**Reception robot with touch screen: product brief**

**Who and why**
- Offices, clinics and hotels need a front desk that greets visitors, takes touch and voice input, and leads people to a room.
- The product is a wheeled indoor robot with a 23.8-inch portrait touch screen. It has no arms and carries nothing.

**Volume and making**
- 200 a year.
- Our own assembly hall, with the usual outside suppliers: casting, moulding, machining, sheet metal, tube work, plastics forming, printing, electronics and finishing.

**Size and mass**
- Height 1,400 mm at most; footprint within 550 x 650 mm.
- Mass 40 kg.
- Middle of the screen 1,000 to 1,200 mm above the floor, for standing and seated visitors.

**Driving**
- 1.2 m/s on the level; a stop within 0.6 m of pressing the stop button.
- Ramps of 5 degrees and sills of 10 mm.
- It finds its own way, sees feet and low objects, and stops before a stair.

**People**
- A 30 N push square on the middle of the screen lifts no wheel.
- A 30 N push anywhere on the head, from any side, doesn't topple it.
- The stop button bears a 150 N blow without lifting a wheel.

**Power**
- 24 V system, 120 W on the move.
- A 12-hour desk day on one charge; recharged within 10 hours.
- Existing dock: 24 V, 5 A, two sprung fingers 46 and 63 mm above the floor. The robot may arrive 30 mm off centre.

**Environment and service**
- Indoors, IP20, no cables in sight.
- Battery and control electronics are exchanged with the robot standing.

---

**What the brief asks of the structure**

The hard part is a tall screen on a small base. I plan with 37.7 kg, the estimated sum of the parts, or 370 N, with its centre 365 mm up and 6 mm ahead of the axle. A finger high on the screen tips the robot backward; braking and a blow on the stop button tip it forward.

**1. Two driven wheels in the middle, four casters around them**

The robot turns on the spot within a circle of about 565 mm. The tyres stand 360 mm apart and the casters near the corners. The base comes out at 478 x 558 mm.

Fixed drive wheels lose. With the front casters on a 10 mm sill, the axle line rises 10 x 195/344 = 5.7 mm and the tyres hang in the air. So the wheels are sprung, with 10 mm of travel down and 13 mm up.

**2. One sprung axle that can't tilt**

Separately sprung wheels also lose. A side push would then bear on the casters alone, and beyond 164 N x 0.118 m = 19 N m the robot would lean over on its springs; 30 N x 1.4 m = 42 N m is asked. I tie both wheel blocks together with a 10 mm aluminium beam and run them on two upright ball guides. The tyres now add 206 N x 0.18 m = 37 N m, for 56 N m in all.

Each spring gives 4.3 N/mm x 16 mm = 69 N. Half of the 7 kg axle adds 34 N, so each tyre presses with 103 N, and the casters keep 164 N. Pressed 20 mm, the springs would leave them 130 N, and the front ones would lift at 24 N m, short of the 26 that a touch on the screen asks. Because the guides are upright, thrust doesn't change that load.

**3. Hub motors**

In-line gearmotors of some 120 mm each would leave 75 mm between the tyres for a battery that needs 165 mm. Hub motors leave the middle free.

- **Ramp:** climbing 5 degrees at 0.5 m/s² takes 51 N, plus about 10 N of rolling drag. That is 61 x 0.0695/2 = 2.1 N m a wheel, against 3 N m rated.
- **Sill:** the front casters carry 99 N and meet a 10 mm edge at a slope of 1.33, so they ask 132 N. The tyres grip with 0.7 x 206 = 144 N. The motors give 4.6 N m each, of 9 N m peak.
- **Speed:** 990 degrees a second on a 139 mm tyre is 1.2 m/s.
- **Axle:** with all 206 N on one tyre, 33.5 mm outboard of the clamp, it bends with 7 N m. That is roughly 21 MPa in the hollow 16 mm axle.

**4. A fixed screen that leans back 29.5 degrees**

An upright head of the same length, centred at the same height, would reach 1,444 mm. A 30 N touch on it would ask 33 N m backward, and the front casters lift at 29 N m when the rear ones are swung forward. On the leaning screen part of the push goes down, and it asks about 26 N m. A powered neck would add mass at the top and no function the brief asks for.

**5. A steel mast, and not the skin, carries the head**

A 60 x 30 x 2 mm tube rises from the deck, kinks at 852 mm and runs up behind the head. A 30 N push at the screen's top, with the head's own weight, bends it with 29 N m at the lower row of shell-screw holes. There about 2.2 cm³ of section modulus is left: 13 MPa. The tube also hides the head's power, network and floor-sensor cables.

Below it are a 4 mm deck, six posts and a 6 mm chassis plate, all of aluminium and bolted. In steel, deck and plate would weigh 7.7 kg instead of 2.7, and the robot 42.8 against the 40 allowed. At the mast's foot the same push asks 29 + 30 x 0.29 = 38 N m, or 306 N a bolt, 49 mm from the nearest post. That bends a strip of the deck 68 mm wide with 15 N m: 83 MPa, where the alloy yields at some 190. The deck is a third as stiff as a steel one, so the head's sway is to be tested.

**6. Battery low, electronics above, both on drawers**

A desk day averages about 65 W. A 30 Ah pack at nine tenths of its charge would last 10.6 h; 40 Ah lasts 922/65 = 14 h. The 7.5 kg pack lies on the chassis between the wheels and draws out 260 mm to the rear. Both circuit boards and the navigation computer share a tray on the deck that draws back 130 mm under a hatch.

**7. Seeing the floor, feet and walls**

- A laser scanner looks through a 30 mm slot, 295 mm up.
- Two range sensors look for feet 56 mm up, and sonars look ahead and behind.
- Eight cliff sensors look down. The front ones lead the casters by 67 mm when these trail, but by only some 35 until they have swung round. From 0.4 m/s the robot would need 0.4²/(2 x 1.5) = 53 mm to stop, so the controller holds it to 0.2 m/s, which takes 13 mm.
- Faster driving is allowed only forward, and only while a depth sensor in the head's lower edge sees the floor ahead.

**8. Stopping**

The button makes the driver brake at 1.5 m/s², which takes 0.48 m from full speed. A relay then cuts the drive supply and lays a resistor across it. If the controller fails, that resistor alone stops the robot, in an estimated 0.66 m.

**Making, at 200 a year**

- **Large skins:** 3 mm ABS, vacuum-formed and routed. Injection tools of this size don't pay at this volume. Forming asks for draft and round edges, and it leaves errors. So the mounting blocks in the dome and the column shells are set in a jig on a 2 mm bed of adhesive, and their screws have slots or wide holes.
- **Chassis, deck, brackets, trays, head frame:** laser-cut sheet, bent where needed, with tapped holes or clinched fasteners where a thread is needed.
- **Rails, seam tongues, trim band, diffuser:** sintered PA12, because they follow the skin's curves.
- **Mounting blocks:** printed ABS, which bonds well to the ABS skins.
- **Axle blocks:** milled aluminium. Spring seats and posts are turned.
- **Bought:** motors, driver, guides, casters, battery, converter, computers, sensors, screen, glass and switches.

**Cables**

Leads from below climb the four corner posts in tied looms, except the battery's, which rise behind the board tray. Each motor lead hangs free from its axle to a clip under the chassis, which takes up the wheel's travel. With the battery's and the power board's plugs pulled, the tray's remaining leads have slack for its 130 mm.

**Assembly and service**

1. Fit posts, casters, dowels and droop stops to the chassis.
2. Set both guide units on their dowels. With the chassis on its back, lay in the motors and fit caps and beam. Tighten the right rail last, while running the axle through its travel.
3. Fit cliff sensors, dock contacts, driver, battery, deck, board tray and scanner.
4. Screw on the skirt from below and lower the dome onto two pegs.
5. Bolt on the mast, then the front column shell, the head and the rear shell.
6. Plug the last leads with the tray drawn out, then close the rear panel and hatch.

Battery and boards are exchanged with the robot standing. The scanner and driver need the head, column, mast and dome taken off, which is a workshop job.

**Check against the brief**

The model that follows lacks the wheel brakes, the longer base and the skirt's front panel named here, and can't be released without them.

- Height: met, 1,398 mm.
- Footprint: met, 478 x 558 mm, or 638 mm long with the longer base.
- Mass: not shown yet, 37.7 kg estimated against 40 as drawn. The wheel brakes and the longer base may add 2.2, for 39.9, which leaves next to nothing; the brakes' weight has to be worked out, and the robot weighed.
- Screen middle: met, 1,104 mm.
- Speed: met by the drive's rating.
- Stop within 0.6 m: to be tested with the controller working, as 0.48 m of braking leaves only 0.1 s for reaction; missed at 0.66 m if it fails. Spring-applied wheel brakes of 39.9 x 1.5 x 0.0695/2 = 2.1 N m each, with a hand release so that a dead robot can be pushed, must replace the resistor; their room at the hubs has to be worked out, and their delay is to be tested. Down 5 degrees they alone leave 0.66 m/s², or 1.1 m from full speed, so the controller must hold the robot slower there.
- Ramp: met for climbing; missed for full braking on the way down, which asks 21 + 12 = 33 N m, while the rear casters lift at 22. The front of the chassis plate and skirt, the dome's lower edge there, and the front casters and cliff sensors must move 80 mm forward: 22 + 164 x 0.08 = 35 N m, on a 638 mm base that turns within about 710 mm. The curves of skirt and dome over it have to be worked out, and the braking is to be tested. Backing down, the same 33 N m is over the 29 at which the front casters lift, on either base, so the controller must brake more gently then.
- Sill: 132 of 144 N at a grip of 0.7; to be tested. On the longer base the front casters carry 99 x 344/424 = 80 N and the rear ones 84, which ask at most 84 x 1.33 = 112 N going forward; this too is to be tested.
- Finding its way, touch and voice: to be tested, with software that isn't in the model yet.
- Feet and stairs: to be tested. At 0.2 m/s, the limit in reverse and where the depth sensor sees no floor, stopping takes 13 mm of the some 35 that the cliff sensors lead by until the casters trail. That leaves 22 mm, or 0.11 s, for reaction.
- 30 N on the screen's middle: met, 26 of 29 N m. At the top of the picture, with the rear casters swung forward, a wheel lifts at about 26 N.
- 30 N anywhere on the head: met by estimate from the front and sides while the robot stands, 42 of some 55 N m. From behind it isn't shown: it topples at about 44 N m, or 31 N at the top, which is so little over the 42 asked that it is to be tested; full braking at the same moment would take 21 N m of that, too much. The longer base raises it to 44 + 370 x 0.08 = 74 N m, against 42 + 21 = 63; this is to be tested. But 20 N at 1.1 m already lifts the rear casters on the short base, and 35/1.1 = 32 N on the longer one.
- Stop button, 150 N: met while standing, 16 of 22 N m; missed if the push lasts into full braking, when 16 + 21 = 37 N m lifts the rear casters (the longer base bears it: the blow's downward part, 117 N, then takes off another 117 x 0.08 = 9, which leaves 28 of 35 N m); the strength of the dome and of the button's bonded seat under it is to be tested.
- 120 W on the move: to be tested.
- 12 hours: 14 h at a 65 W average; to be tested. At a steady 120 W it lasts under eight.
- Recharge: 40 Ah at 5 A is 8 h plus the final taper; to be tested. The pack charges at 29.2 V, and whether the 24 V dock gives that must be asked of the buyer. If it doesn't, the robot needs a step-up charger, and 1,024 Wh at 120 W takes 8.5 h before losses.
- Dock: met in reach, with 80 mm strips at both heights; contact on the strips' screw heads, 30 mm off centre, is to be tested.
- IP20 and hidden cables: cables met; IP20 to be tested.
- Service: met for the battery, both boards and the navigation computer; to be tested for the converter, whose screws lie beside the hatch's opening, and for the screen computer, for which the rear column shell and the head must come off; missed for the motor driver, which is a workshop job. The skirt needs a front panel through which the driver comes out; reach to its screws has to be worked out.

There is no parking brake. Switched off on a ramp the robot creeps, so it must be parked on the level. The wheel brakes must end that; 5 degrees ask 1.2 N m of each.

design.py (build123d, millimetres) builds the pieces and their assembly, and ends with product, the parts list, where each made piece names the folder of its shop programs. Its other words: bodies: what moves as one, the first standing still; joins: how the copies of a body hold; joints: a tree, each at 0 in the pose drawn; stops: copies that meet at the end of a range; rolls: how it runs on the floor; springs: their two ends; cables: drawn only; order: each copy with the way it comes from, and how far; show: about six seconds of the product at work; along: threaded on before the wire is fixed; in_place: wound, tied or threaded where it sits; yearly: how many are made in a year; spec: the ratings, loads, sizes and flows of such a product; drives: what moves each axis. Part 1 of 4:

FILE: design.py
"""Reception robot: a 23.8-inch touch screen on a swept column, over a base with two sprung hub motors. It faces -y; its left side is +x."""
import functools
import math
from bisect import bisect

from build123d import *


def pair(x, y):
    return [(x, y), (-x, y)]


def grid(x, y, wide, long):
    return [(x + i * wide / 2, y + j * long / 2) for j in (-1, 1) for i in (1, -1)]


def leaning(origin, degrees):
    """A plane turned about x."""
    return Plane(origin, (1, 0, 0), (0, -math.sin(math.radians(degrees)), math.cos(math.radians(degrees))))


SIDES = (1, -1)  # left, right
CLEARANCE = {2.2: 2.6, 3: 3.4, 4: 4.5, 5: 5.5, 6: 6.6, 8: 9}
INSERT_D = {3: 4, 4: 5}  # heat-set inserts
STANDOFF_D = {3: 4.2, 6: 8.7}  # holes for self-clinching standoffs
GLUE, BOND = 0.1, 2  # a close joint, and the bed of adhesive that takes up a formed shell's error
FLOAT_HOLE, WIDE_WASHER_D, WIDE_WASHER_T, WASHER_T = 7, 12, 1.6, 0.5  # an M4 with a thick DIN 7349 washer floats 1.5 each way; the shells' screws are tightened to 0.6 N m
SLOT_TRAVEL = 4  # of the screws in slots

# ---- Skin
WALL, FULLNESS = 3, 2.1
SPOT_FACE, SPOT_FACE_D = 0.8, {3: 8, 4: 10}  # flat seats for screw heads on formed shells
SKIN = [  # height, half width, front, widest line (on the column, the seam), rear
    (130, 236, -271, 4, 280), (150, 235, -271, 3, 276), (175, 230, -271, -4, 263), (200, 223, -270, -12, 245), (250, 205, -266, -33, 200),
    (300, 182, -259, -57, 145), (350, 156, -250, -85, 80), (400, 128, -240, -111, 18), (450, 104, -228, -128, -23), (500, 88, -215, -132, -47),
    (560, 80, -198, -124, -61), (640, 78, -172, -106, -68), (720, 79, -146, -87, -61), (800, 82, -128, -64, -40), (880, 86, -116, -33, -9),
    (960, 90, -100, 4, 29), (1040, 93, -80, 43, 68), (1120, 94, -50, 82, 107), (1200, 91, -15, 117, 142), (1260, 83, 20, 134, 158),
    (1310, 68, 50, 138, 158), (1350, 48, 75, 132, 147)]
SKIRT_BOTTOM, SKIRT_TOP, SKIRT_HALF, SKIRT_FRONT, SKIRT_REAR, SKIRT_EDGE = 22, 153, 239, -276, 282, 14
SKIRT_DRAFT = 3
DOME_BOTTOM = 148
SLOT_Y, SLOT_Z, SLOT_HIGH, LINER_T = -147, 295, 30, 2
SONAR_Z, SONAR_PITCH, SONAR_D, SONAR_HOLE, SONAR_BOARD_Y = 348, 25, 16, 16.5, -236
SONAR_SCREWS = pair(29, SONAR_Z)
BAND_SLOPE, BAND_HIGH, BAND_SPIGOT = 14.5, 12, 3.9
BAND = leaning((0, -240, 376), BAND_SLOPE)
LIGHT_SLOPE, LIGHT_START, DIFFUSER_T = 7.5, 16, 4
LIGHT = leaning(BAND.from_local_coords((0, 112, 0)), LIGHT_SLOPE)
SEAM_GAP, BAND_GAP, HEAD_GAP = 0.6, 0.8, 1.5
TONGUE_LAP, TONGUE_T, TONGUE_PLAY, TONGUES = 9, 3, 0.4, {"lower": (510, 825), "upper": (880, 1195)}  # the laps under the column's seams
RANGERS, RANGER_HOLE, RANGER_Y, RANGER_SNOUT = pair(100, 56), 6, -236.5, 10  # two small windows low in the skirt's front
POD, POD_W, POD_L, POD_R, POD_DEEP = leaning((0, 24, 379), -39), 116, 46, 8, 15  # the service pod under the dome's back
SWITCH_AT, STOP_AT, PUSH_MODE_AT = (0, 0), *pair(37, 0)  # the main switch, between the stop button and the switch that frees the wheels
POD_WELLS = {STOP_AT: 36, SWITCH_AT: 28, PUSH_MODE_AT: 28}
SWITCH_HOLE, STOP_KEY_W, STOP_KEY_R, STOP_HIGH = 22.3, 3, 13.5, 25  # IEC 60947-5-1 panel hole, with the notch that keeps the stop button from turning
SOCKET_TURN, SOCKET_Z, SOCKET_HOLE = 75, 118, 16.3  # GX16 charge socket in the rear panel, by angle and height
HATCH_OUTLINE, HATCH_R = [(68, 62), (98, 122), (112, 195), (112, 300)], 16  # half of the opening in the dome's back as seen from above
HATCH_SLOPE, HATCH_LEDGE, HATCH_LAP, HATCH_LEDGE_T, HATCH_LEDGE_END = 45, 6, 8, 5, 28
HATCH = leaning((0, 140, 235), -HATCH_SLOPE)
HATCH_BOSS_D, HATCH_BOSS_DEEP, HATCH_SCREWS = 12, 7, [(76, 353), (62, 240)]  # the screws by angle and height
REAR_PANEL_W, REAR_PANEL_Z, CONTACT_NOTCH_W, CONTACT_NOTCH_Z = 192, 71, 92, 39  # the stepped notch in the skirt's back
REAR_SENSOR_Y, REAR_SONAR_Z, DOCK_EYE_Z, DOCK_EYE_HOLE = 266, 125, 97, 8.5
REAR_SONAR_SCREWS, DOCK_EYE_SCREWS = [(x, REAR_SONAR_Z) for x, _ in SONAR_SCREWS], pair(11, DOCK_EYE_Z)
PANEL_BLOCK_W, PANEL_FOOT_T, PANEL_SCREWS = 70, 5, pair(28, 240)

# ---- Head, in its own plane: x across, y up the screen, z toward the visitor
HEAD_W, HEAD_L, HEAD_R, HEAD_DEEP, HEAD_LEAN, HEAD_DRAFT, HEAD_EDGE = 360, 686, 45, 45, 29.5, 6, 26
HEAD = leaning((0, -31, 1101), 90 - HEAD_LEAN)
BEZEL_T, BEZEL_RIM, BEZEL_EDGE, BEZEL_REBATE, RIM_GAP = 10, 6, 3, 4, 0.4
GLASS_T, GLASS_INSET, GLASS_PLAY, TAPE_T, TAPE_PORT_D = 2, 5.5, 1.3, 1, 4
GLASS, LEDGE_Z = (HEAD_W - 2 * GLASS_INSET, HEAD_L - 2 * GLASS_INSET, HEAD_R - GLASS_INSET), -GLASS_T - TAPE_T
LEDGE = (GLASS[0] + 2 * GLASS_PLAY, GLASS[1] + 2 * GLASS_PLAY, GLASS[2] + GLASS_PLAY)
SCREEN_Y, WINDOW_W, WINDOW_L, WINDOW_R = 3, 298, 529, 2.5  # the window's corners are round
PANEL_W, PANEL_L, PANEL_T, PANEL_Z = 317, 543, 11, -5  # 23.8-inch LCD module
PANEL_POCKET = (PANEL_W + 1, PANEL_L + 1, 3.5)
CAMERA_Y, CAMERA_D = 317, 9
CAMERA_SCREWS = pair(15, CAMERA_Y)
MICROPHONES, CAPSULES, MICROPHONE_HOLES = pair(64, CAMERA_Y), pair(20, 0), pair(10, 0)  # two strips of two
MICROPHONE_PORTS = [(x + dx, y) for x, y in MICROPHONES for dx, _ in CAPSULES]
MICROPHONE_SCREWS = [(x + dx, y) for x, y in MICROPHONES for dx, _ in MICROPHONE_HOLES]
TAIL_Y, TAIL_Z, TAIL_RELIEF = -268, -4, (36, 20, 3.5)  # a relief behind the window's lower edge for the glass's flat tail
FRAME_W, FRAME_L, FRAME_T, FRAME_FLANGE, FRAME_SPACER = 200, 606, 3, 20, 8
FRAME_Z = -BEZEL_T - FRAME_SPACER
PANEL_PADS, PANEL_PAD_W, PANEL_PAD_L, PANEL_PAD_T = pair(85, SCREEN_Y), 14, 500, 3  # foam, squeezed to 2 between frame and panel
FRAME_SCREWS = grid(0, 0, 140, 586)
MOUNT_Y, MOUNT_PITCH, MOUNT_LONG = -10, 100, 28  # four M6 between head and mast
MOUNT_SCREWS = grid(0, MOUNT_Y, MOUNT_PITCH, MOUNT_PITCH)
BACK_CORNER_SCREWS, BACK_INNER_SCREWS = grid(0, 0, 260, 596), pair(55, -130) + pair(55, 100)
RAIL_T, RAIL_HIGH, RAIL_SLOT_W = 2.5, 10, 4  # the rails that hold the horns of the column's front to the head's back
RAIL_OUTLINE = [(48, -145), (48, -122), (64, -112), (74, -60), (74, 84), (48, 92), (48, 108), (74, 116), (70, 200), (100, 200), (100, -145)]
FLOOR_RANGER_Y, FLOOR_RANGER_Z = -331.5, -17  # it looks down through the head's lower edge at the floor ahead
HEAD_WINDOW, MOUNT_HOLE = (0, 110, 56, 100, 10), 11
SPEAKERS, SPEAKER_PITCH = pair(126, -170), 92
SPEAKER_SCREWS = [(x, y + dy) for x, y in SPEAKERS for dy in (-SPEAKER_PITCH / 2, SPEAKER_PITCH / 2)]
GRILLE_W, GRILLE_PITCH = 4, 8
GRILLES = [(SPEAKERS, 4, 64), (pair(88, 292), 7, 32)]  # places, slots, length: the speakers' and the vents that let the warm air out
GRILLE_SLOTS = [(x + GRILLE_PITCH * (k - (slots - 1) / 2), y, long) for places, slots, long in GRILLES for x, y in places for k in range(slots)]
ANTENNAS = pair(126, 200)
SCREEN_COMPUTER, TOUCH_BOARD, AMPLIFIER, HEAD_BOARD_HIGH = (0, 200), (-35, -215), (45, -215), 8
SCREEN_COMPUTER_HOLES, SMALL_BOARD_HOLES = grid(0, 0, 138, 92), [(24, 14), (-24, -14)]
SCREEN_COMPUTER_SCREWS = [(SCREEN_COMPUTER[0] + dx, SCREEN_COMPUTER[1] + dy) for dx, dy in SCREEN_COMPUTER_HOLES]
SMALL_BOARD_SCREWS = [(x + dx, y + dy) for x, y in (TOUCH_BOARD, AMPLIFIER) for dx, dy in SMALL_BOARD_HOLES]
FRAME_WINDOWS = [(0, 118, 70, 24), (0, -120, 70, 70), (0, -272, 60, 30), (0, 200, 100, 60)]

# ---- Chassis and running gear
CHASSIS_Z, CHASSIS_T, POST_D, POST_LONG, DECK_T = 70, 6, 14, 169, 4
CHASSIS_TOP = CHASSIS_Z + CHASSIS_T
DECK_Z = CHASSIS_TOP + POST_LONG
DECK_TOP = DECK_Z + DECK_T
POSTS = pair(96, -118) + pair(96, -40) + pair(96, 128)
TYRE_D, TYRE_W, TRACK, AXLE_D, AXLE_FLAT, AXLE_END, AXLE_SHOULDER = 139, 45, 360, 16, 6.5, 112, 146.5
AXLE_Z = TYRE_D / 2
CASTERS, CASTER_PITCH, CASTER_D, CASTER_TRAIL, CASTER_PLATE = pair(122, -164) + pair(112, 180), 46, 50, 15, 2.5
CASTER_SCREWS = [p for x, y in CASTERS for p in grid(x, y, CASTER_PITCH, CASTER_PITCH)]
BLOCK_W, BLOCK_FRONT, BLOCK_REAR, BLOCK_TOP, CAP_L, CAP_T, CLAMP_GAP = 40, -25, 45, 74, 46, 8, 0.5  # about the axle
CLAMP_HOLES, GUIDE_X = grid(0, 0, 22, 30), AXLE_SHOULDER - BLOCK_W / 2
BEAM_T, BEAM_PAD, BEAM_FRONT, BEAM_REAR, BEAM_CRANK_X, BEAM_TOP = 10, 50, 8, 40, 88, AXLE_Z - AXLE_FLAT - CAP_T
GUIDE_HIGH, CARRIAGE_W, CARRIAGE_L, CARRIAGE_PITCH, CARRIAGE_THREAD = 28, 34, 61.4, 26, 5  # HGH15CA ball carriage
GUIDE_RAIL_W, GUIDE_RAIL_L, GUIDE_RAIL_PITCH, GUIDE_RAIL_THREAD = 15, 90, 60, 8  # HGR15T rail, tapped from behind
CARRIAGE_Y, CARRIAGE_Z, CARRIAGE_PLAY, CARRIAGE_GRIP, COUNTERBORE_D = -23, 55, 0.1, 46, 8
CARRIAGE_HOLES = grid(0, CARRIAGE_Z, CARRIAGE_PITCH, CARRIAGE_PITCH)
GUIDE_Y, GUIDE_RAIL_Z, GUIDE_RAIL_HOLE = CARRIAGE_Y - GUIDE_HIGH, 128, 5.3
GUIDE_RAIL_SCREWS = [GUIDE_RAIL_Z + k * GUIDE_RAIL_PITCH / 2 for k in SIDES]
GUIDE_T, GUIDE_FOOT, GUIDE_FOOT_Y, DOWEL_D, DOWEL_LONG, DOWEL_PLAY = 4, 81, 71, 4, 12, 0.1
GUIDE_HOLES = grid(0, 0, 24, 2 * GUIDE_FOOT_Y)
SPRING_OUTER, SPRING_WIRE, SPRING_COILS, SPRING_FITTED, SPRING_FREE = 31, 2.8, 6.5, 48, 64
SEAT_D, SEAT_T, SEAT_PEG_D, SEAT_HIGH, SEAT_SINK_D, SEAT_THREAD = 32, 2, 24.5, 7, 6.8, 11
SEAT_Z = AXLE_Z + BLOCK_TOP
SPRING_TOP = SEAT_Z + SEAT_T + SPRING_FITTED
BUFFER_D, DROOP_BUFFER, BUMP_BUFFER, BUFFER_STUD, DROOP_STOP_Y = 20, 15, 30, 12, 38
DROOP, BUMP = -10, SPRING_TOP - BUMP_BUFFER - SEAT_Z - SEAT_HIGH
TOE_Y, TOE_Z = -BLOCK_FRONT, CHASSIS_TOP + DROOP_BUFFER - DROOP - AXLE_Z  # the block's toe lands on the droop stop
LIGHT_SHEET = 2
BATTERY_W, BATTERY_L, BATTERY_HIGH, BATTERY_Y = 165, 255, 145, 32
BATTERY_PLAY, STRAP_X, STRAP_W, STRAP_PITCH = 1, 45, 25, 282
PAD_T, PAD_SQUEEZED, PAD_W, PAD_L, PAD_R, PADS = 6, 4, 25, 50, 3, grid(0, BATTERY_Y, 2 * STRAP_X, 196)
TRAY_W, TRAY_L, TRAY_HIGH, TRAY_TOP = BATTERY_W + 2 * (BATTERY_PLAY + LIGHT_SHEET), STRAP_PITCH + 16, 25, CHASSIS_TOP + LIGHT_SHEET
BATTERY_Z = TRAY_TOP + PAD_SQUEEZED
BATTERY_SOCKETS, BATTERY_SOCKET_Z, STUD_D, STUD_LONG = {"power": 15, "data": -15}, 110, 5, 12
TAB_W, TAB_END, LOCK_SCREWS = 60, 209, pair(20, 196)
DRAWER_TRAVEL, DRAWER_SLOT, DRAWER_GUIDES, DRAWER_NOSE = 260, 6.4, pair(18, 172), (0, -108)
SHOULDER_D, SHOULDER_LONG, SHOULDER_THREAD = 6, 2.3, 5.5
DRIVER_Y, DRIVER_BASE, DRIVER_HIGH, DRIVER_HOLES = -188, 4, 39, grid(0, 0, 138, 50)
DRIVER_PLUGS = {"left": (48, -8), "right": (-48, -8), "supply": (12, -30), "bus": (-40, -30)}
DOME_PEGS, DOME_SCREWS, DOME_SEAT, PEG_D, PEG_HIGH, PEG_STUD = pair(178, -132), pair(98, 200), 158, 8, 12, 5
DOME_BRACKET_T, DOME_BRACKET_W, DOME_BRACKET_HOLES = 3, 20, [(-46, 0), (-37, 0)]
SKIRT_SCREWS, SPACER_LONG = grid(0, 0, 324, 200) + [(0, -230), (0, 214)], 45
CLIFFS = {"front": (88, -216), "fore": (192, -104), "aft": (192, 104), "rear": (98, 230)}  # on each side: ahead of the casters, outboard before and behind the tyre, and behind the casters
CLIFF_SENSORS, CLIFF_Z, CLIFF_D, CLIFF_LONG, CLIFF_HOLE, CLIFF_PORT_D = [p for place in CLIFFS.values() for p in pair(*place)], 42, 12, 50, 12.5, 16
CONTACT_HEIGHTS, CONTACT_L, CONTACT_W, CONTACT_T, CONTACT_SCREW_X, CONTACT_SINK_D = (63, 46), 80, 10, 3, 30, 6.8
CONTACT_SCREWS = [p for z in CONTACT_HEIGHTS for p in pair(CONTACT_SCREW_X, z)]
CONTACT_BLOCK_Y, CONTACT_BLOCK, CONTACT_NUT, LUG_T = 264, (90, 20, 30), 2.4, 0.8
CONTACT_BLOCK_Z, CONTACT_Y, LUG_Y = CHASSIS_Z - CONTACT_BLOCK[2], CONTACT_BLOCK_Y + CONTACT_BLOCK[1] / 2, CONTACT_BLOCK_Y - CONTACT_BLOCK[1] / 2 - CONTACT_NUT
CONTACT_BLOCK_SCREWS = pair(15, CONTACT_BLOCK_Y)
NUT_RECESS_D, NUT_RECESS_DEEP = 7, 3  # drilled into the block, for the nuts behind the strips
NUT_RECESS_POINT = NUT_RECESS_D / 2 / math.tan(math.radians(59))
MOTOR_LEAD_D, MOTOR_LEAD_X, LEAD_PORT_Y, CLIP_Y, CLIP_REACH, CLIP_SPACER, CLIP_T = 7, 22, -128, -85, 11, 20, 1
LEAD_PORTS, CLIP_SCREWS, MOTOR_LEAD_Z = pair(MOTOR_LEAD_X, LEAD_PORT_Y), pair(MOTOR_LEAD_X + CLIP_REACH, CLIP_Y), CHASSIS_Z - CLIP_SPACER - CLIP_T - MOTOR_LEAD_D / 2

# ---- Deck and mast
LIDAR_Y, LIDAR_Z, LIDAR_D, LIDAR_HOLES, LIDAR_BRACKET_HOLES = -203, 263, 90, grid(0, 0, 50, 44), grid(0, 0, 126, 30)
BOARD_T, BOARD_HIGH = 1.6, 10
BOARD_Z = DECK_TOP + BOARD_HIGH
POWER_BOARD, POWER_W, POWER_L, POWER_MIDDLE_HOLE = (0, 112), 132, 84, (0, -13)  # it lies turned half round, with its plugs forward where the dome is high
MOTION_BOARD, MOTION_W, MOTION_L = (-39, 18), 76, 100
COMPUTER, COMPUTER_W, COMPUTER_L = (41, 18), 72, 100
BOARD_MARGIN, BOARD_CORNER = 4, 3
BOARD_SCREWS = [p for at, w, l in ((POWER_BOARD, POWER_W, POWER_L), (MOTION_BOARD, MOTION_W, MOTION_L), (COMPUTER, COMPUTER_W, COMPUTER_L))
                for p in grid(*at, w - 2 * BOARD_MARGIN, l - 2 * BOARD_MARGIN)] + [(POWER_BOARD[0] - POWER_MIDDLE_HOLE[0], POWER_BOARD[1] - POWER_MIDDLE_HOLE[1])]
BOARD_TRAY_W, BOARD_TRAY_FRONT, BOARD_TRAY_REAR, BOARD_TRAY_LIP, BOARD_TRAY_TRAVEL = 158, -34, 162, 12, 130
BOARD_TRAY_GUIDES, BOARD_TRAY_NOSES, BOARD_TRAY_LOCKS = pair(52, 112), pair(30, -24), pair(72, 122)
POWER_PLUGS = {"battery": (52, 29), "switch": (18, 17), "drive": (58, -8), "converter": (-12, -4), "dock": (-54, 27), "socket": (-54, 9), "stop": (-32, -9), "link": (-60, -15), "push mode": (12, -21)}
MOTION_PLUGS = {"supply": (18, 26), "light": (-6, 26), "driver": (-31, -8), "sonar": (-12, -27), "host": (12, -27), "link": (32, -8), "battery": (25, 44), "rear sonar": (7, 44), "dock eye": (-9, 44),
                "right ranger": (-9, -44), "left ranger": (19, -44), "right front cliff": (-23, -44), "left front cliff": (5, -44), "right fore cliff": (-29, -33), "left fore cliff": (28, -33),
                "right aft cliff": (-27, 35), "left aft cliff": (12, 35), "right rear cliff": (-23, 44), "left rear cliff": (27, 35)}
COMPUTER_PLUGS, COMPUTER_SOCKET_HIGH = {"network": (-18, -36), "lidar": (1, -36), "floor ranger": (19, -36), "supply": (28, -18), "host": (-28, 22)}, 14
DECK_WINDOWS = [(0, 52, 84, 128), (0, -186, 90, 56), *[(x, y, 34, 76) for x, y in pair(126, -66)], *[(x, y, 30, 20) for x, y in pair(96, 106)]]
CONVERTER, CONVERTER_PITCH, CONVERTER_BASE = (118, 56), 76, 2
CONVERTER_PLUGS, CONVERTER_INLET = {"head": (-22, -20), "computer": (-22, -6), "motion": (-22, 8)}, (2, 31.5)
MAST_W, MAST_DEEP, MAST_WALL, MAST_R, MAST_Y = 60, 30, 2, 4, -97
FOOT_T, FOOT_Y, FOOT_BOLTS = 5, -80, grid(0, -80, 94, 62)
MAST_Z = DECK_TOP + FOOT_T
HEAD_PLATE_T, HEAD_PLATE_W = 4, 124
HEAD_PLATE_Z = FRAME_Z - MOUNT_LONG
NECK_Z = HEAD_PLATE_Z - HEAD_PLATE_T - MAST_DEEP / 2
KNEE = (MAST_Y - HEAD.from_local_coords((0, 0, NECK_Z)).Y) / math.sin(math.radians(HEAD_LEAN))  # along the head, where the two tubes' axes meet
MAST_LONG = HEAD.from_local_coords((0, KNEE, NECK_Z)).Z - MAST_Z
NECK_LONG = MOUNT_Y + 56 - KNEE
MAST_PORT_Z, GROMMET_HOLE = 300, 16
FRONT_BLOCKS, FRONT_BLOCK_X, REAR_BLOCKS, SPINE_BLOCK = (540, 740), 18, (500, 790), 20
RIVET_NUT_D, RIVET_NUT_LONG = 6, 8.5  # M4, as set
TIE_W, TIE_T, NECK_TIE_Y, NECK_TIE_X, TIE_HOLE = 3.6, 1, 39, 13, 5
DOCK_LEAD_D, LOOM_D, LOOM_LEAD_D, LOOM_POSTS, LOOM_TIE_HEIGHTS = 3, 11, 4, POSTS[:2] + POSTS[4:], (128, 200)  # a loom of up to six leads climbs each corner post
LOOM_OFF, LOOM_X, LOOM_CLIP_Y = (POST_D + LOOM_D) / 2, 124, -16
LOOM_CLIPS = pair(LOOM_X - CLIP_REACH, LOOM_CLIP_Y)

# ---- The skin as bodies


def sizes_at(z):
    """Half width, front, widest line and rear at a height, on smooth curves through the rows."""
    k = min(max(bisect([row[0] for row in SKIN], z) - 1, 0), len(SKIN) - 2)
    before, a, b, after = SKIN[max(k - 1, 0)], SKIN[k], SKIN[k + 1], SKIN[min(k + 2, len(SKIN) - 1)]
    step = b[0] - a[0]
    t = (z - a[0]) / step
    return [a[i] + t * t * (3 - 2 * t) * (b[i] - a[i]) + step * t * (1 - t) * ((1 - t) * (b[i] - before[i]) / (b[0] - before[0]) - t * (after[i] - a[i]) / (after[0] - a[0])) for i in range(1, 5)]


def oval(turn):
    c, s = math.cos(math.radians(turn)), math.sin(math.radians(turn))
    r = (abs(c) ** FULLNESS + abs(s) ** FULLNESS) ** (-1 / FULLNESS)
    return r * c, r * s


def skin_point(turn, z, inset=0):
    """The point of the skin at a height and an angle from +x, or the one that lies inset under it."""
    half, front, widest, rear = sizes_at(z)
    u, v = oval(turn)
    point = Vector(half * u, widest + (rear - widest if v > 0 else widest - front) * v, z)
    if inset:
        point -= (skin_point(turn + 0.01, z) - skin_point(turn - 0.01, z)).cross(skin_point(turn, z + 1) - skin_point(turn, z - 1)).normalized() * inset
    return point


def point_on(plane, turn, inset=0):
    z = plane.origin.Z
    while abs(off := ((point := skin_point(turn, z, inset)) - plane.origin).dot(plane.z_dir)) > 1e-3:
        z -= 0.9 * off
    return point - plane.z_dir * off


def skin_plane(turn, z):
    """The plane that touches the skin, with z outward."""
    return Plane(skin_point(turn, z), z_dir=skin_point(turn, z) - skin_point(turn, z, 1))


def closed_curve(points):
    return Wire([Edge.make_spline(points, periodic=True, parameters=list(range(len(points) + 1)))])


def ring(plane, inset=0):
    """The skin's section in a plane."""
    return closed_curve([point_on(plane, turn, inset) for turn in range(90, 450, 10)])


def band_ring(height, inset=0):
    """The skin's section at a height over the band's lower edge, in the band's own coordinates."""
    return BAND.location.inverse() * ring(BAND.offset(height), inset)


@functools.cache
def dome_body(inset=0):
    """The dome, running on past both of its trimmed edges; its sections tilt from level to the band's slope."""
    return Solid.make_loft([ring(leaning((0, BAND.origin.Y, z), BAND_SLOPE * k / 13), inset) for k, z in enumerate(range(130, 391, 20))])


@functools.cache
def column_body(side, inset=0):
    """The front (-1) or rear (1) half of the column, running on past its trimmed edges."""
    sections = []
    for z in range(370, 1351, 35):
        points = [point_on(Plane.XY.offset(z), side * turn, inset) for turn in range(0, 181, 10)]
        past, flare = Vector(0, -side * (12 + inset), 0), Vector(2, 0, 0)
        sections.append(Wire([Edge.make_spline(points, parameters=list(range(19))), *Wire.make_polygon([points[-1], points[-1] + past - flare, points[0] + past + flare, points[0]], close=False).edges()]))
    return Solid.make_loft(sections)


def seam_line(side, past):
    """The seam as seen from the side, in y and z, moved by past away from that half."""
    return Edge.make_spline([(sizes_at(z)[2] - side * past, z) for z in range(335, 1386, 35)])


def beyond_seam(side, past):
    """All that lies further than past behind the seam of that half."""
    with BuildPart() as room:
        with BuildSketch(Plane.YZ):
            with BuildLine():
                add(seam := seam_line(side, past))
                Polyline(seam @ 0, (-side * 300, (seam @ 0).Y), (-side * 300, (seam @ 1).Y), seam @ 1)
            make_face()
        extrude(amount=220, both=True)
    return room.part


def skirt_point(turn, z, inset):
    u, v = oval(turn)
    return Vector((SKIRT_HALF - inset) * u, (SKIRT_FRONT + SKIRT_REAR) / 2 + ((SKIRT_REAR - SKIRT_FRONT) / 2 - inset) * v, z)


def skirt_ring(z, inset):
    return closed_curve([skirt_point(turn, z, inset) for turn in range(90, 450, 10)])


def skirt_plane(turn, z):
    """The plane that touches the skirt's wall, with x level and z outward."""
    wall = lambda turn, z: skirt_point(turn, z, (SKIRT_TOP - z) * math.tan(math.radians(SKIRT_DRAFT)))
    along = wall(turn + 0.01, z) - wall(turn - 0.01, z)
    return Plane(wall(turn, z), along, along.cross(wall(turn, z + 1) - wall(turn, z)))


def skirt_body(inset=0, top=SKIRT_TOP):
    """A drafted wall that rolls in to a flat floor."""
    lean, edge, level = math.tan(math.radians(SKIRT_DRAFT)), SKIRT_EDGE - inset, SKIRT_BOTTOM + SKIRT_EDGE
    floor = (SKIRT_TOP - level) * lean + SKIRT_EDGE
    roll = Solid.make_loft([skirt_ring(level - edge * math.cos(math.radians(a)), floor - edge * math.sin(math.radians(a))) for a in range(0, 91, 15)])
    wall = Solid.make_loft([skirt_ring(level, floor - edge), skirt_ring(top, inset + (SKIRT_TOP - top) * lean)], ruled=True)
    return Solid(Shell([face for face in roll.faces() + wall.faces() if face.geom_type != GeomType.PLANE or abs(face.center().Z - level) > 1]))


def head_body(inset=0, past=0):
    """The back shell from its rim, or from past in front of it."""
    grown = past * math.tan(math.radians(HEAD_DRAFT)) - inset
    with BuildPart() as body:
        with BuildSketch(Plane.XY.offset(past - BEZEL_RIM)):
            RectangleRounded(HEAD_W + 2 * grown, HEAD_L + 2 * grown, HEAD_R + grown)
        extrude(amount=BEZEL_RIM + inset - past - HEAD_DEEP, taper=HEAD_DRAFT)
        fillet(body.edges().group_by(Axis.Z)[0], HEAD_EDGE - inset)
    return body.part


def bent_section(middle, thickness):
    """The section of a sheet that follows a middle line, with an inner radius of one thickness."""
    with BuildSketch() as section:
        with BuildLine():
            FilletPolyline(*middle, radius=1.5 * thickness)
        trace(line_width=thickness)
    return Sketch(section.sketch.clean().faces())


def mirrored(half):
    """An outline from its half on +x."""
    return half + [(-x, y) for x, y in reversed(half)]


ON_FLOOR, HANGING = (Align.CENTER, Align.CENTER, Align.MIN), (Align.CENTER, Align.CENTER, Align.MAX)
WHEEL_OPENINGS, WHEEL_OPENING, CASTER_OPENING = pair(TRACK / 2, 0), (55, 140, 12), 88
CLIFF_PORTS, CLIFF_NOTCHES, CLIFF_NOTCH = CLIFF_SENSORS[:-2], [(x, y - CLIFF_PORT_D / 2) for x, y in CLIFF_SENSORS[-2:]], (CLIFF_PORT_D, 2 * CLIFF_PORT_D, 6)  # the rear two open into the casters' holes

# ---- Shells


def make_skirt():
    with BuildPart() as skirt:
        add(skirt_body())
        add(skirt_body(WALL, SKIRT_TOP + 1), mode=Mode.SUBTRACT)
        with BuildSketch(Plane.XY.offset(SKIRT_BOTTOM - 1)):  # the floor's openings
            with Locations(WHEEL_OPENINGS):
                RectangleRounded(*WHEEL_OPENING)
            with Locations(CASTERS):
                Circle(CASTER_OPENING / 2)
            with Locations(CLIFF_PORTS):
                Circle(CLIFF_PORT_D / 2)
            with Locations(CLIFF_NOTCHES):
                RectangleRounded(*CLIFF_NOTCH)
        extrude(amount=SKIRT_EDGE, mode=Mode.SUBTRACT)
        with Locations(Plane.XY.offset(SKIRT_BOTTOM)), Locations(SKIRT_SCREWS):
            Cylinder(CLEARANCE[4] / 2, 4 * WALL, mode=Mode.SUBTRACT)
            Cylinder(SPOT_FACE_D[4] / 2, 2 * SPOT_FACE, mode=Mode.SUBTRACT)
        with BuildSketch(Plane.XZ.offset(-RANGER_Y)):
            with Locations(RANGERS):
                Circle(RANGER_HOLE / 2)
        extrude(amount=20, mode=Mode.SUBTRACT)
        for wide, z in ((REAR_PANEL_W, REAR_PANEL_Z), (CONTACT_NOTCH_W, CONTACT_NOTCH_Z)):  # ways out for the battery and the dock's contacts
            with Locations((0, SKIRT_REAR, z)):
                Box(wide, 80, SKIRT_TOP, align=ON_FLOOR, mode=Mode.SUBTRACT)
    return skirt.part


REAR_WINDOWS = [(place, SONAR_HOLE) for place in pair(SONAR_PITCH / 2, REAR_SONAR_Z)] + [((0, DOCK_EYE_Z), DOCK_EYE_HOLE)]
SOCKET_SEAT, SOCKET_GRIP = skirt_plane(SOCKET_TURN, SOCKET_Z).offset(0.15), WALL + 0.45  # the formed wall is a little over size, and the nut's corners bear in its curve


def make_rear_panel():
    """It shuts the battery's way through the skirt, and carries the charge socket and the sensors that look back"""
    with BuildPart() as panel:
        with Locations((0, SKIRT_REAR, REAR_PANEL_Z + SEAM_GAP)):
            Box(REAR_PANEL_W - 2 * SEAM_GAP, 80, SKIRT_TOP - REAR_PANEL_Z - SEAM_GAP, align=ON_FLOOR)
        add(skirt_body(0, SKIRT_TOP + 1), mode=Mode.INTERSECT)
        add(skirt_body(WALL, SKIRT_TOP + 1), mode=Mode.SUBTRACT)
        with BuildSketch(Plane.XZ.offset(-REAR_SENSOR_Y)):
            for place, d in REAR_WINDOWS:
                with Locations(place):
                    Circle(d / 2)
        extrude(amount=-20, mode=Mode.SUBTRACT)
        with Locations(SOCKET_SEAT):
            Cylinder(SOCKET_HOLE / 2, 4 * WALL, mode=Mode.SUBTRACT)
    return panel.part


def hatch_prism(grown=0):
    """The hatch's opening. Its edges stand upright, so that the hatch lifts straight off."""
    with BuildPart() as prism:
        with BuildSketch(Plane.XY.offset(SKIRT_BOTTOM)) as plan:
            Polygon(*mirrored(HATCH_OUTLINE), align=None)
            fillet(plan.vertices(), HATCH_R)
            offset(amount=grown, mode=Mode.REPLACE)
        extrude(amount=400)
    return prism.part


HATCH_SEATS = [skin_plane(90 - side * (90 - turn), z) for turn, z in HATCH_SCREWS for side in SIDES]
HATCH_SINK, HATCH_SINK_D = 0.2, 7.2  # the screws' heads lie just under the curved skin


def light_notch(spare=0):
    """The wedge under the band's rear half that the diffuser fills."""
    return LIGHT.location * Solid.make_box(400, 200, 40, Plane((-200, LIGHT_START + spare, 0)))


def make_dome():
    with BuildPart() as dome:
        add(dome_body())
        split(bisect_by=Plane.XY.offset(DOME_BOTTOM), keep=Keep.TOP)
        split(bisect_by=BAND, keep=Keep.BOTTOM)
        add(dome_body(WALL), mode=Mode.SUBTRACT)
        add(light_notch(), mode=Mode.SUBTRACT)
        with BuildSketch(Plane.YZ):  # lidar slot
            with Locations((SLOT_Y - 100, SLOT_Z)):
                SlotCenterToCenter(200, SLOT_HIGH)
        extrude(amount=250, both=True, mode=Mode.SUBTRACT)
        with BuildSketch(Plane.XZ.offset(-SONAR_BOARD_Y)):
            with Locations(pair(SONAR_PITCH / 2, SONAR_Z)):
                Circle(SONAR_HOLE / 2)
        extrude(amount=30, mode=Mode.SUBTRACT)
        with BuildSketch(POD):
            for place, d in POD_WELLS.items():
                with Locations(place):
                    Circle(d / 2)
        extrude(amount=POD_DEEP, mode=Mode.SUBTRACT)
        add(hatch_prism(), mode=Mode.SUBTRACT)
    return dome.part


def make_service_hatch():
    """Its lower edge tucks behind the rear panel"""
    with BuildPart() as hatch:
        add(hatch_prism(-SEAM_GAP))
        add(dome_body(), mode=Mode.INTERSECT)
        split(bisect_by=Plane.XY.offset(DOME_BOTTOM), keep=Keep.TOP)
        add(dome_body(WALL), mode=Mode.SUBTRACT)
        with Locations(*HATCH_SEATS):
            Cylinder(CLEARANCE[3] / 2, 3 * WALL, mode=Mode.SUBTRACT)
            with Locations((0, 0, 1)):
                Cone(0, HATCH_SINK_D / 2 + 1, HATCH_SINK_D / 2 + 1, align=HANGING, mode=Mode.SUBTRACT)
    return hatch.part


def make_hatch_ledge(side):
    """In the hatch's slope: it follows one side of the opening, and has two bosses"""
    local = HATCH.location.inverse()
    seats = [local * seat.location for seat in HATCH_SEATS[::2]]
    with BuildPart() as ledge:
        add(local * hatch_prism(HATCH_LAP))
        add(local * hatch_prism(-HATCH_LEDGE), mode=Mode.SUBTRACT)
        split(bisect_by=Plane(local * Pos(0, 0, SKIRT_TOP)), keep=Keep.TOP)
        split(bisect_by=Plane.YZ.offset(HATCH_LEDGE_END), keep=Keep.TOP)
        add(local * dome_body(WALL + HATCH_LEDGE_T), mode=Mode.SUBTRACT)
        with Locations(*seats):
            Cylinder(HATCH_BOSS_D / 2, WALL + HATCH_BOSS_DEEP, align=HANGING)
        add(local * dome_body(WALL + GLUE), mode=Mode.INTERSECT)
        with Locations(*seats):
            Cylinder(INSERT_D[3] / 2, WALL + HATCH_BOSS_DEEP + 1, align=HANGING, mode=Mode.SUBTRACT)
        if side < 0:
            mirror(about=Plane.YZ, mode=Mode.REPLACE)
    return ledge.part


LINER_R, LINER_HOLE = SLOT_HIGH / 2 - GLUE - LINER_T / 2, LIDAR_D + 4


def liner_end(angle):
    """Half width of the liner in its bend: -90 is the floor, 90 the ceiling."""
    half, front, widest, _ = sizes_at(SLOT_Z + LINER_R * math.sin(math.radians(angle)))
    v = (widest - SLOT_Y - LINER_R * math.cos(math.radians(angle))) / (widest - front)
    return half * (1 - v ** FULLNESS) ** (1 / FULLNESS)


def liner_edge(level):
    """The front edge of the liner's floor (-1) or ceiling (1), flush with the dome."""
    half, front, widest, _ = sizes_at(SLOT_Z + level * LINER_R)
    end = liner_end(90 * level)
    return [(x, widest - (widest - front) * (1 - abs(x / half) ** FULLNESS) ** (1 / FULLNESS)) for x in (end * math.sin(math.radians(6 * k)) / math.sin(math.radians(60)) for k in range(-10, 11))]


def make_slot_liner():
    with BuildPart() as liner:
        for angle in range(-90, 91, 15):
            with BuildSketch(leaning((0, SLOT_Y, SLOT_Z), angle)):
                with Locations((0, LINER_R)):
                    Rectangle(2 * liner_end(angle), LINER_T)
        loft()
        for level in SIDES:
            with BuildSketch(Plane.XY.offset(SLOT_Z + level * LINER_R)):
                with BuildLine():
                    edge = Spline(liner_edge(level))
                    Line(edge @ 0, edge @ 1)
                make_face()
                if level < 0:
                    with Locations((0, LIDAR_Y)):
                        Circle(LINER_HOLE / 2, mode=Mode.SUBTRACT)
            extrude(amount=LINER_T / 2, both=True)
    return liner.part


def make_trim_band():
    with BuildPart() as band:
        add(Solid.make_loft([band_ring(h) for h in (0, BAND_HIGH / 2, BAND_HIGH)]))
        add(Solid.make_loft([band_ring(h, BAND_SPIGOT) for h in (BAND_HIGH - 1, BAND_HIGH + 6)]))  # spigots into column and dome
        extrude(Face(band_ring(0, BAND_SPIGOT)), amount=16, dir=(0, 0, -1))
        add(Solid.make_loft([band_ring(h, BAND_SPIGOT + 2.5) for h in (0, BAND_HIGH / 2, BAND_HIGH + 7)]), mode=Mode.SUBTRACT)
        extrude(Face(band_ring(0, BAND_SPIGOT + 2.5)), amount=17, dir=(0, 0, -1), mode=Mode.SUBTRACT)
    return band.part


def make_light_diffuser():
    with BuildPart() as diffuser:
        add(BAND.location.inverse() * dome_body())
        split(bisect_by=Plane.XY, keep=Keep.BOTTOM)
        add(BAND.location.inverse() * light_notch(0.4), mode=Mode.INTERSECT)
        add(BAND.location.inverse() * dome_body(DIFFUSER_T), mode=Mode.SUBTRACT)
        extrude(Face(band_ring(0, BAND_SPIGOT - GLUE)), amount=20, both=True, mode=Mode.SUBTRACT)  # seat on the band's spigot
    return diffuser.part


def make_light_strip():
    with BuildPart() as strip:
        extrude(Face(band_ring(0, BAND_SPIGOT - 1.4), [band_ring(0, BAND_SPIGOT - GLUE)]).moved(Pos(0, 0, -5)), amount=10, dir=(0, 0, -1))
        split(bisect_by=Plane.XZ.offset(-170), keep=Keep.BOTTOM)
    return strip.part


def spine_plane():
    return Plane(HEAD.from_local_coords((0, SPINE_BLOCK, NECK_Z - MAST_DEEP / 2)), (1, 0, 0), -HEAD.z_dir)


REAR_SEATS = [Plane((0, MAST_Y + MAST_DEEP / 2, z), (1, 0, 0), (0, 1, 0)) for z in REAR_BLOCKS] + [spine_plane()]
REAR_PORT_D = WIDE_WASHER_D + 1
COLUMN_FOOT, COLUMN_HEAD = BAND.offset(BAND_HIGH + BAND_GAP), HEAD.offset(-HEAD_DEEP - HEAD_GAP)


def column_shell(side):
    with BuildPart() as shell:
        add(column_body(side))
        split(bisect_by=COLUMN_FOOT, keep=Keep.TOP)
        split(bisect_by=COLUMN_HEAD, keep=Keep.BOTTOM)
        add(beyond_seam(side, -SEAM_GAP / 2), mode=Mode.SUBTRACT)
        add(column_body(side, WALL), mode=Mode.SUBTRACT)
    return shell.part


def make_column_front():
    """In the head's frame, so that the edge against the head lies level."""
    with BuildPart() as front:
        add(column_shell(-1).transform_shape(HEAD.forward_transform))
    return front.part


def make_column_rear():
    with BuildPart() as rear:
        add(column_shell(1))
        with Locations(*REAR_SEATS):  # ways for the three screws
            Cylinder(REAR_PORT_D / 2, 60, align=ON_FLOOR, mode=Mode.SUBTRACT)
    return rear.part


FLOOR_RANGER = Plane((0, FLOOR_RANGER_Y, FLOOR_RANGER_Z), (1, 0, 0), (0, -1, 0))


def make_head_back():
    with BuildPart() as back:
        add(head_body())
        add(head_body(WALL, 1), mode=Mode.SUBTRACT)
        with BuildSketch(Plane.XY.offset(-HEAD_DEEP)):
            with Locations(HEAD_WINDOW[:2]):
                RectangleRounded(*HEAD_WINDOW[2:])
            with Locations(MOUNT_SCREWS):
                Circle(MOUNT_HOLE / 2)
            for x, y, long in GRILLE_SLOTS:
                with Locations((x, y)):
                    SlotOverall(long, GRILLE_W, rotation=90)
            with Locations(BACK_CORNER_SCREWS + BACK_INNER_SCREWS + SPEAKER_SCREWS):
                Circle(CLEARANCE[3] / 2)
        extrude(amount=WALL + 1, both=True, mode=Mode.SUBTRACT)
        with Locations(Plane.XY.offset(-HEAD_DEEP)), Locations(BACK_CORNER_SCREWS + SPEAKER_SCREWS):
            Cylinder(SPOT_FACE_D[3] / 2, 2 * SPOT_FACE, mode=Mode.SUBTRACT)
        with Locations(FLOOR_RANGER):
            Cylinder(RANGER_HOLE / 2, 2 * RANGER_SNOUT, align=ON_FLOOR, mode=Mode.SUBTRACT)
    return back.part


BEZEL_HOLES = [(FRAME_SCREWS, INSERT_D[4], 6), (BACK_CORNER_SCREWS, INSERT_D[3], 6), (CAMERA_SCREWS + MICROPHONE_SCREWS, 1.7, 5.8)]  # places, diameter, depth from the back


def make_bezel():
    with BuildPart() as bezel:
        with BuildSketch():
            RectangleRounded(HEAD_W, HEAD_L, HEAD_R)
        extrude(amount=RIM_GAP - BEZEL_RIM)
        fillet(bezel.edges().group_by(Axis.Z)[-1], BEZEL_EDGE)
        with BuildSketch(Plane.XY.offset(-BEZEL_T)):  # spigot for the back shell
            RectangleRounded(HEAD_W - 2 * BEZEL_REBATE, HEAD_L - 2 * BEZEL_REBATE, HEAD_R - BEZEL_REBATE)
        extrude(amount=BEZEL_T - BEZEL_RIM + RIM_GAP)
        with BuildSketch():  # ledge for the glass
            RectangleRounded(*LEDGE)
        extrude(amount=LEDGE_Z, mode=Mode.SUBTRACT)
        with BuildSketch(Plane.XY.offset(PANEL_Z)):  # pocket for the LCD module
            with Locations((0, SCREEN_Y)):
                RectangleRounded(*PANEL_POCKET)
        extrude(amount=-BEZEL_T, mode=Mode.SUBTRACT)
        with BuildSketch():
            with Locations((0, SCREEN_Y)):
                RectangleRounded(WINDOW_W, WINDOW_L, WINDOW_R)
            with Locations((0, CAMERA_Y)):
                Circle(CAMERA_D / 2)
            with Locations(MICROPHONE_PORTS):
                Circle(1)
        extrude(amount=-BEZEL_T, mode=Mode.SUBTRACT)
        with BuildSketch(Plane.XY.offset(TAIL_Z)):
            with Locations((0, TAIL_Y)):
                RectangleRounded(*TAIL_RELIEF)
        extrude(amount=-BEZEL_T, mode=Mode.SUBTRACT)
        for places, d, depth in BEZEL_HOLES:
            with Locations(Plane.XY.offset(-BEZEL_T)), Locations(places):
                Cylinder(d / 2, depth, align=ON_FLOOR, mode=Mode.SUBTRACT)
    return bezel.part


def make_glass_tape():
    """Black foam, adhesive on both faces: it beds the glass, and seals round the camera and the microphones' ports."""
    with BuildPart() as tape:
        with BuildSketch():
            RectangleRounded(*GLASS)
            with Locations((0, SCREEN_Y)):
                RectangleRounded(WINDOW_W, WINDOW_L, WINDOW_R, mode=Mode.SUBTRACT)
            with Locations((0, CAMERA_Y)):
                Circle(CAMERA_D / 2, mode=Mode.SUBTRACT)
            with Locations(MICROPHONE_PORTS):
                Circle(TAPE_PORT_D / 2, mode=Mode.SUBTRACT)
        extrude(amount=TAPE_T)
    return tape.part

# ---- Blocks bonded into the shells, each built on the face that is screwed down
# Those that hold a shell are bonded into it on the bench. A jig holds the shell by its trimmed edges and the blocks by their screw holes, and a bed of adhesive,
# 2 thick and good from 0.5 to 4, takes up the forming's error. Slots and floating screws take up the frame's, so any shell fits any robot.

BOSS_SEATS = [Plane((x, y, DOME_SEAT), (x, 0, 0), (0, 0, 1)) for x, y in DOME_PEGS + DOME_SCREWS]
BOSS_W, BOSS_HIGH, BOSS_FOOT_T, BOSS_STEP, BOSS_REACH, PEG_PLAY = 24, 20, 8, 10, (25, 60), 0.4  # front and rear bosses end blunt at their reach
FRONT_SEATS = [Plane((0, MAST_Y - MAST_DEEP / 2, z), (1, 0, 0), (0, -1, 0)) for z in FRONT_BLOCKS]
INSERT_HOLE, FRONT_PAD, REAR_PAD, REAR_FLOOR, REAR_RELIEF, REAR_SLOT_W = 10, (50, 18), (36, 22), 7, 4, 5.5


def bond_bed(blank, seat, body):
    """The adhesive between a shell and a block: the layer of the block's blank that lies next to the wall."""
    with BuildPart() as bed:
        add(blank)
        add(seat.location.inverse() * body(WALL + GLUE), mode=Mode.INTERSECT)
        add(seat.location.inverse() * body(WALL + BOND - GLUE), mode=Mode.SUBTRACT)
    return bed.part


def boss_blank(k):
    reach = BOSS_REACH[k // 2]
    with BuildPart() as blank:
        with BuildSketch(Plane.XZ):
            Polygon((-BOSS_STEP, 0), (reach, 0), (reach, BOSS_HIGH), (BOSS_STEP, BOSS_HIGH), (BOSS_STEP, BOSS_FOOT_T), (-BOSS_STEP, BOSS_FOOT_T), align=None)
        extrude(amount=BOSS_W / 2, both=True)
        fillet(blank.edges().filter_by(Axis.Z).group_by(Axis.X)[0], 6)
    return blank.part


def make_dome_boss(k):
    """The front two drop over pegs, and may lie 2 to either side; the rear two are screwed down through the hatch."""
    with BuildPart() as boss:
        add(boss_blank(k))
        add(BOSS_SEATS[k].location.inverse() * dome_body(WALL + BOND), mode=Mode.INTERSECT)
        with BuildSketch():
            if k < len(DOME_PEGS):
                SlotCenterToCenter(SLOT_TRAVEL, PEG_D + PEG_PLAY)
            else:
                Circle(FLOAT_HOLE / 2)
        extrude(amount=BOSS_FOOT_T, mode=Mode.SUBTRACT)
    return boss.part


def make_boss_bond(k):
    return bond_bed(boss_blank(k), BOSS_SEATS[k], dome_body)


def make_sonar_mount():
    with BuildPart() as mount:
        with BuildSketch(Plane.XZ.offset(-SONAR_BOARD_Y)):
            with Locations((0, SONAR_Z)):
                RectangleRounded(70, 24, 4)
            with Locations(pair(SONAR_PITCH / 2, SONAR_Z)):
                Circle(SONAR_HOLE / 2, mode=Mode.SUBTRACT)
        extrude(amount=30)
        add(dome_body(WALL + GLUE), mode=Mode.INTERSECT)
        with Locations(Plane.XZ.offset(-SONAR_BOARD_Y)), Locations(SONAR_SCREWS):
            Cylinder(INSERT_D[3] / 2, 6, align=ON_FLOOR, mode=Mode.SUBTRACT)
    return mount.part


def make_service_pod():
    """Three flat wells under the dome's back, for the stop button and the two switches."""
    with BuildPart() as pod:
        with BuildSketch(Plane.XY.offset(-WALL)):
            RectangleRounded(POD_W, POD_L, POD_R)
        extrude(amount=WALL + POD_DEEP)
        add(POD.location.inverse() * dome_body(WALL + GLUE), mode=Mode.INTERSECT)
        for place, d in POD_WELLS.items():
            with Locations(place):
                Cylinder(d / 2, POD_DEEP, align=ON_FLOOR, mode=Mode.SUBTRACT)
                Cylinder(SWITCH_HOLE / 2, WALL, align=HANGING, mode=Mode.SUBTRACT)
        with Locations(STOP_AT):
            Box(STOP_KEY_W, STOP_KEY_R, WALL, align=(Align.CENTER, Align.MIN, Align.MAX), mode=Mode.SUBTRACT)
    return pod.part


def make_panel_block():
    """It stands on the chassis, and holds the rear panel, the rear sonar and the dock's receiver."""
    with BuildPart() as block:
        with BuildSketch(Plane.XZ.offset(-REAR_SENSOR_Y)):
            top, post = REAR_SONAR_Z + 8, SONAR_PITCH / 2 + SONAR_HOLE / 2 + 2
            Polygon(*mirrored([(PANEL_BLOCK_W / 2, CHASSIS_TOP), (PANEL_BLOCK_W / 2, top), (post, top), (post, REAR_SONAR_Z - 12)]), align=None)
            with Locations((0, DOCK_EYE_Z)):
                Circle(DOCK_EYE_HOLE / 2, mode=Mode.SUBTRACT)
        extrude(amount=-20)
        with BuildSketch(Plane.XY.offset(CHASSIS_TOP)):
            with Locations((0, PANEL_SCREWS[0][1] - 8)):
                RectangleRounded(PANEL_BLOCK_W, 60, 6, align=(Align.CENTER, Align.MIN))
            with Locations(PANEL_SCREWS):
                Circle(CLEARANCE[4] / 2, mode=Mode.SUBTRACT)
        extrude(amount=PANEL_FOOT_T)
        add(skirt_body(WALL + GLUE), mode=Mode.INTERSECT)
        with Locations(Plane.XZ.offset(-REAR_SENSOR_Y)), Locations(REAR_SONAR_SCREWS + DOCK_EYE_SCREWS):
            Cylinder(INSERT_D[3] / 2, 6, align=HANGING, mode=Mode.SUBTRACT)
    return block.part


def horn_blank(top):
    with BuildPart() as blank:
        with BuildSketch(Plane.XY.offset(top)):
            Polygon(*RAIL_OUTLINE[::-1], align=None)
        extrude(amount=-HEAD_DEEP - RAIL_HIGH - top)
    return blank.part


def make_horn_rail(side):
    """In the head's frame: an angle that lies on the head's back and follows the inside of one horn of the column's front."""
    under_skin = lambda inset: HEAD.location.inverse() * column_body(-1, WALL + BOND + inset)
    with BuildPart() as rail:
        add(horn_blank(-HEAD_DEEP))
        with BuildSketch(Plane.XY.offset(-HEAD_DEEP)):
            with Locations(BACK_INNER_SCREWS):
                SlotCenterToCenter(SLOT_TRAVEL, RAIL_SLOT_W, rotation=90)
        extrude(amount=-RAIL_HIGH, mode=Mode.SUBTRACT)
        with BuildPart(mode=Mode.SUBTRACT):
            with Locations((0, 0, -HEAD_DEEP - RAIL_T)):
                Box(HEAD_W, HEAD_L, RAIL_HIGH, align=HANGING)
            add(under_skin(RAIL_T), mode=Mode.INTERSECT)
        add(under_skin(0), mode=Mode.INTERSECT)
        if side < 0:
            mirror(about=Plane.YZ, mode=Mode.REPLACE)
    return rail.part


def make_horn_bond(side):
    with BuildPart() as bed:
        add(bond_bed(horn_blank(-HEAD_DEEP - HEAD_GAP), HEAD, functools.partial(column_body, -1)))
        if side < 0:
            mirror(about=Plane.YZ, mode=Mode.REPLACE)
    return bed.part


def tongue_section(z):
    """Behind the seam it runs into the rear shell's wall; before it, it lies under the front shell with play and a lead-in."""
    _, front, widest, rear = sizes_at(z)
    level, inward, outward = Plane.XY.offset(z), Vector(-TONGUE_T, 0, 0), Vector(3, 0, 0)
    before, behind = (math.degrees(math.asin(TONGUE_LAP / (widest - y))) for y in (front, rear))
    tip, middle, seam = (point_on(level, -share * before, WALL + TONGUE_PLAY + lead_in) for share, lead_in in ((1, 0.5), (0.5, 0), (-0.05, 0)))
    root = point_on(level, -behind, WALL + GLUE)
    return Wire.make_polygon([tip, middle, seam, seam + outward, Vector(seam.X, root.Y, z) + outward, root + inward, seam + inward, tip + 0.75 * inward])


def tongue_plane(level):
    """With z along the seam."""
    low, high = (Vector(0, sizes_at(z)[2], z) for z in TONGUES[level])
    return Plane(low, (1, 0, 0), high - low)


def make_seam_tongue(level, side):
    (low, high), local = TONGUES[level], tongue_plane(level).location.inverse()
    with BuildPart() as tongue:
        add(Solid.make_loft([local * tongue_section(z) for z in range(low, high + 1, 35)]))
        add(local * column_body(1, WALL + GLUE), mode=Mode.INTERSECT)
        if side < 0:
            mirror(about=Plane.YZ, mode=Mode.REPLACE)
    return tongue.part


def block_blank(wide, high, y=0):
    with BuildPart() as blank:
        with BuildSketch():
            with Locations((0, y)):
                RectangleRounded(wide, high, 3)
        extrude(amount=110)
    return blank.part


def column_block(blank, seat, side, short):
    """A block that reaches from a seat on the mast to so far short of one of the column's shells."""
    with BuildPart() as block:
        add(blank)
        with BuildPart(mode=Mode.SUBTRACT):
            Box(60, 80, 120, align=ON_FLOOR)
            add(seat.location.inverse() * column_body(side, WALL + short), mode=Mode.SUBTRACT)
            add(seat.location.inverse() * beyond_seam(side, 6), mode=Mode.SUBTRACT)
    return block.part


def make_front_block(k):
    with BuildPart() as block:
        add(column_block(block_blank(*FRONT_PAD), FRONT_SEATS[k], -1, BOND))
        with Locations(pair(FRONT_BLOCK_X, 0)):
            Cylinder(INSERT_D[4] / 2, INSERT_HOLE, align=ON_FLOOR, mode=Mode.SUBTRACT)
    return block.part


def make_front_bond(k):
    return bond_bed(block_blank(*FRONT_PAD), FRONT_SEATS[k], functools.partial(column_body, -1))


def make_rear_block(k):
    """A pad for the adhesive, and over it a guide for the screw that stops well short of the shell, so that none gets into the port."""
    wide, high = REAR_PAD
    with BuildPart() as block:
        add(column_block(block_blank(wide, high, high), REAR_SEATS[k], 1, BOND))
        add(column_block(block_blank(2 * REAR_PORT_D, 1.5 * high, high / 4), REAR_SEATS[k], 1, BOND + REAR_RELIEF))
        for z, d, taper, deep in ((REAR_FLOOR, REAR_PORT_D + 1, 0, 70), (0, REAR_SLOT_W, 0, REAR_FLOOR), (0, 12, 45, 3.5)):  # the last is room for the rivet nut's flange
            with BuildSketch(Plane.XY.offset(z)):
                SlotCenterToCenter(SLOT_TRAVEL, d, rotation=90)
            extrude(amount=deep, taper=taper, mode=Mode.SUBTRACT)
    return block.part


def make_rear_bond(k):
    return bond_bed(block_blank(*REAR_PAD, REAR_PAD[1]), REAR_SEATS[k], functools.partial(column_body, 1))


# ---- Chassis

GUIDES, DROOP_STOPS, DOWELS = pair(GUIDE_X, 0), pair(GUIDE_X, DROOP_STOP_Y), grid(0, 0, 2 * GUIDE_X, 2 * GUIDE_FOOT_Y)
GUIDE_SCREWS = [(x + dx, y + dy) for x, y in GUIDES for dx, dy in GUIDE_HOLES]
CLAMP_SCREWS = [(x + dx, y + dy) for x, y in GUIDES for dx, dy in CLAMP_HOLES]
STRAP_STUDS = grid(0, BATTERY_Y, 2 * STRAP_X, STRAP_PITCH)
DRIVER_SCREWS = [(x, DRIVER_Y + y) for x, y in DRIVER_HOLES]
DOME_BRACKETS = [Location((x, y, CHASSIS_TOP), (0, 0, turn)) for (x, y), turn in zip(DOME_PEGS + DOME_SCREWS, (0, 180, 90, 90))]
DOME_BRACKET_SCREWS = [tuple((place * Pos(*hole)).position)[:2] for place in DOME_BRACKETS for hole in DOME_BRACKET_HOLES]
LIDAR_BRACKET_SCREWS = [(x, LIDAR_Y + y) for x, y in LIDAR_BRACKET_HOLES]
CONVERTER_SCREWS = [(CONVERTER[0], CONVERTER[1] + k * CONVERTER_PITCH / 2) for k in SIDES]
CLINCH_NUT_SHANK, CLINCH_NUT_DEEP, CLINCH_NUT_D, CLINCH_NUT_HIGH = 10.5, 2.2, 12.7, 5.5  # M8


def make_chassis_plate():
    with BuildPart() as plate:
        with BuildSketch() as outline:
            wing = [(154, 124), (174, 116), (204, 116), (204, 92), (150, 84), (150, 28), (103, 28), (74, 12)]  # round the tyre and the axle block
            Polygon(*mirrored([(60, -240), (102, -228), (154, -196), *[(x, -y) for x, y in wing], *wing[::-1], (154, 190), (140, 214), (108, 241), (88, 241), (76, 222), (46, 228), (46, 264), (24, 271)]), align=None)
            fillet(outline.vertices(), 3)
            with Locations((0, 40)):
                RectangleRounded(104, 230, 15, mode=Mode.SUBTRACT)
            with Locations((0, DRIVER_Y)):
                RectangleRounded(104, 56, 15, mode=Mode.SUBTRACT)
            for d, places in ((4, DRIVER_SCREWS + DOME_BRACKET_SCREWS + SKIRT_SCREWS + CLIP_SCREWS + PANEL_SCREWS), (DOWEL_D, DOWELS), (6, DROOP_STOPS), (CLEARANCE[6], POSTS),
                              (5, CASTER_SCREWS + GUIDE_SCREWS + LOCK_SCREWS + DRAWER_GUIDES + [DRAWER_NOSE] + CONTACT_BLOCK_SCREWS), (CLIFF_HOLE, CLIFF_SENSORS), (GROMMET_HOLE, LEAD_PORTS)):
                with Locations(places):
                    Circle(d / 2, mode=Mode.SUBTRACT)
        extrude(amount=CHASSIS_T)
    return plate.part
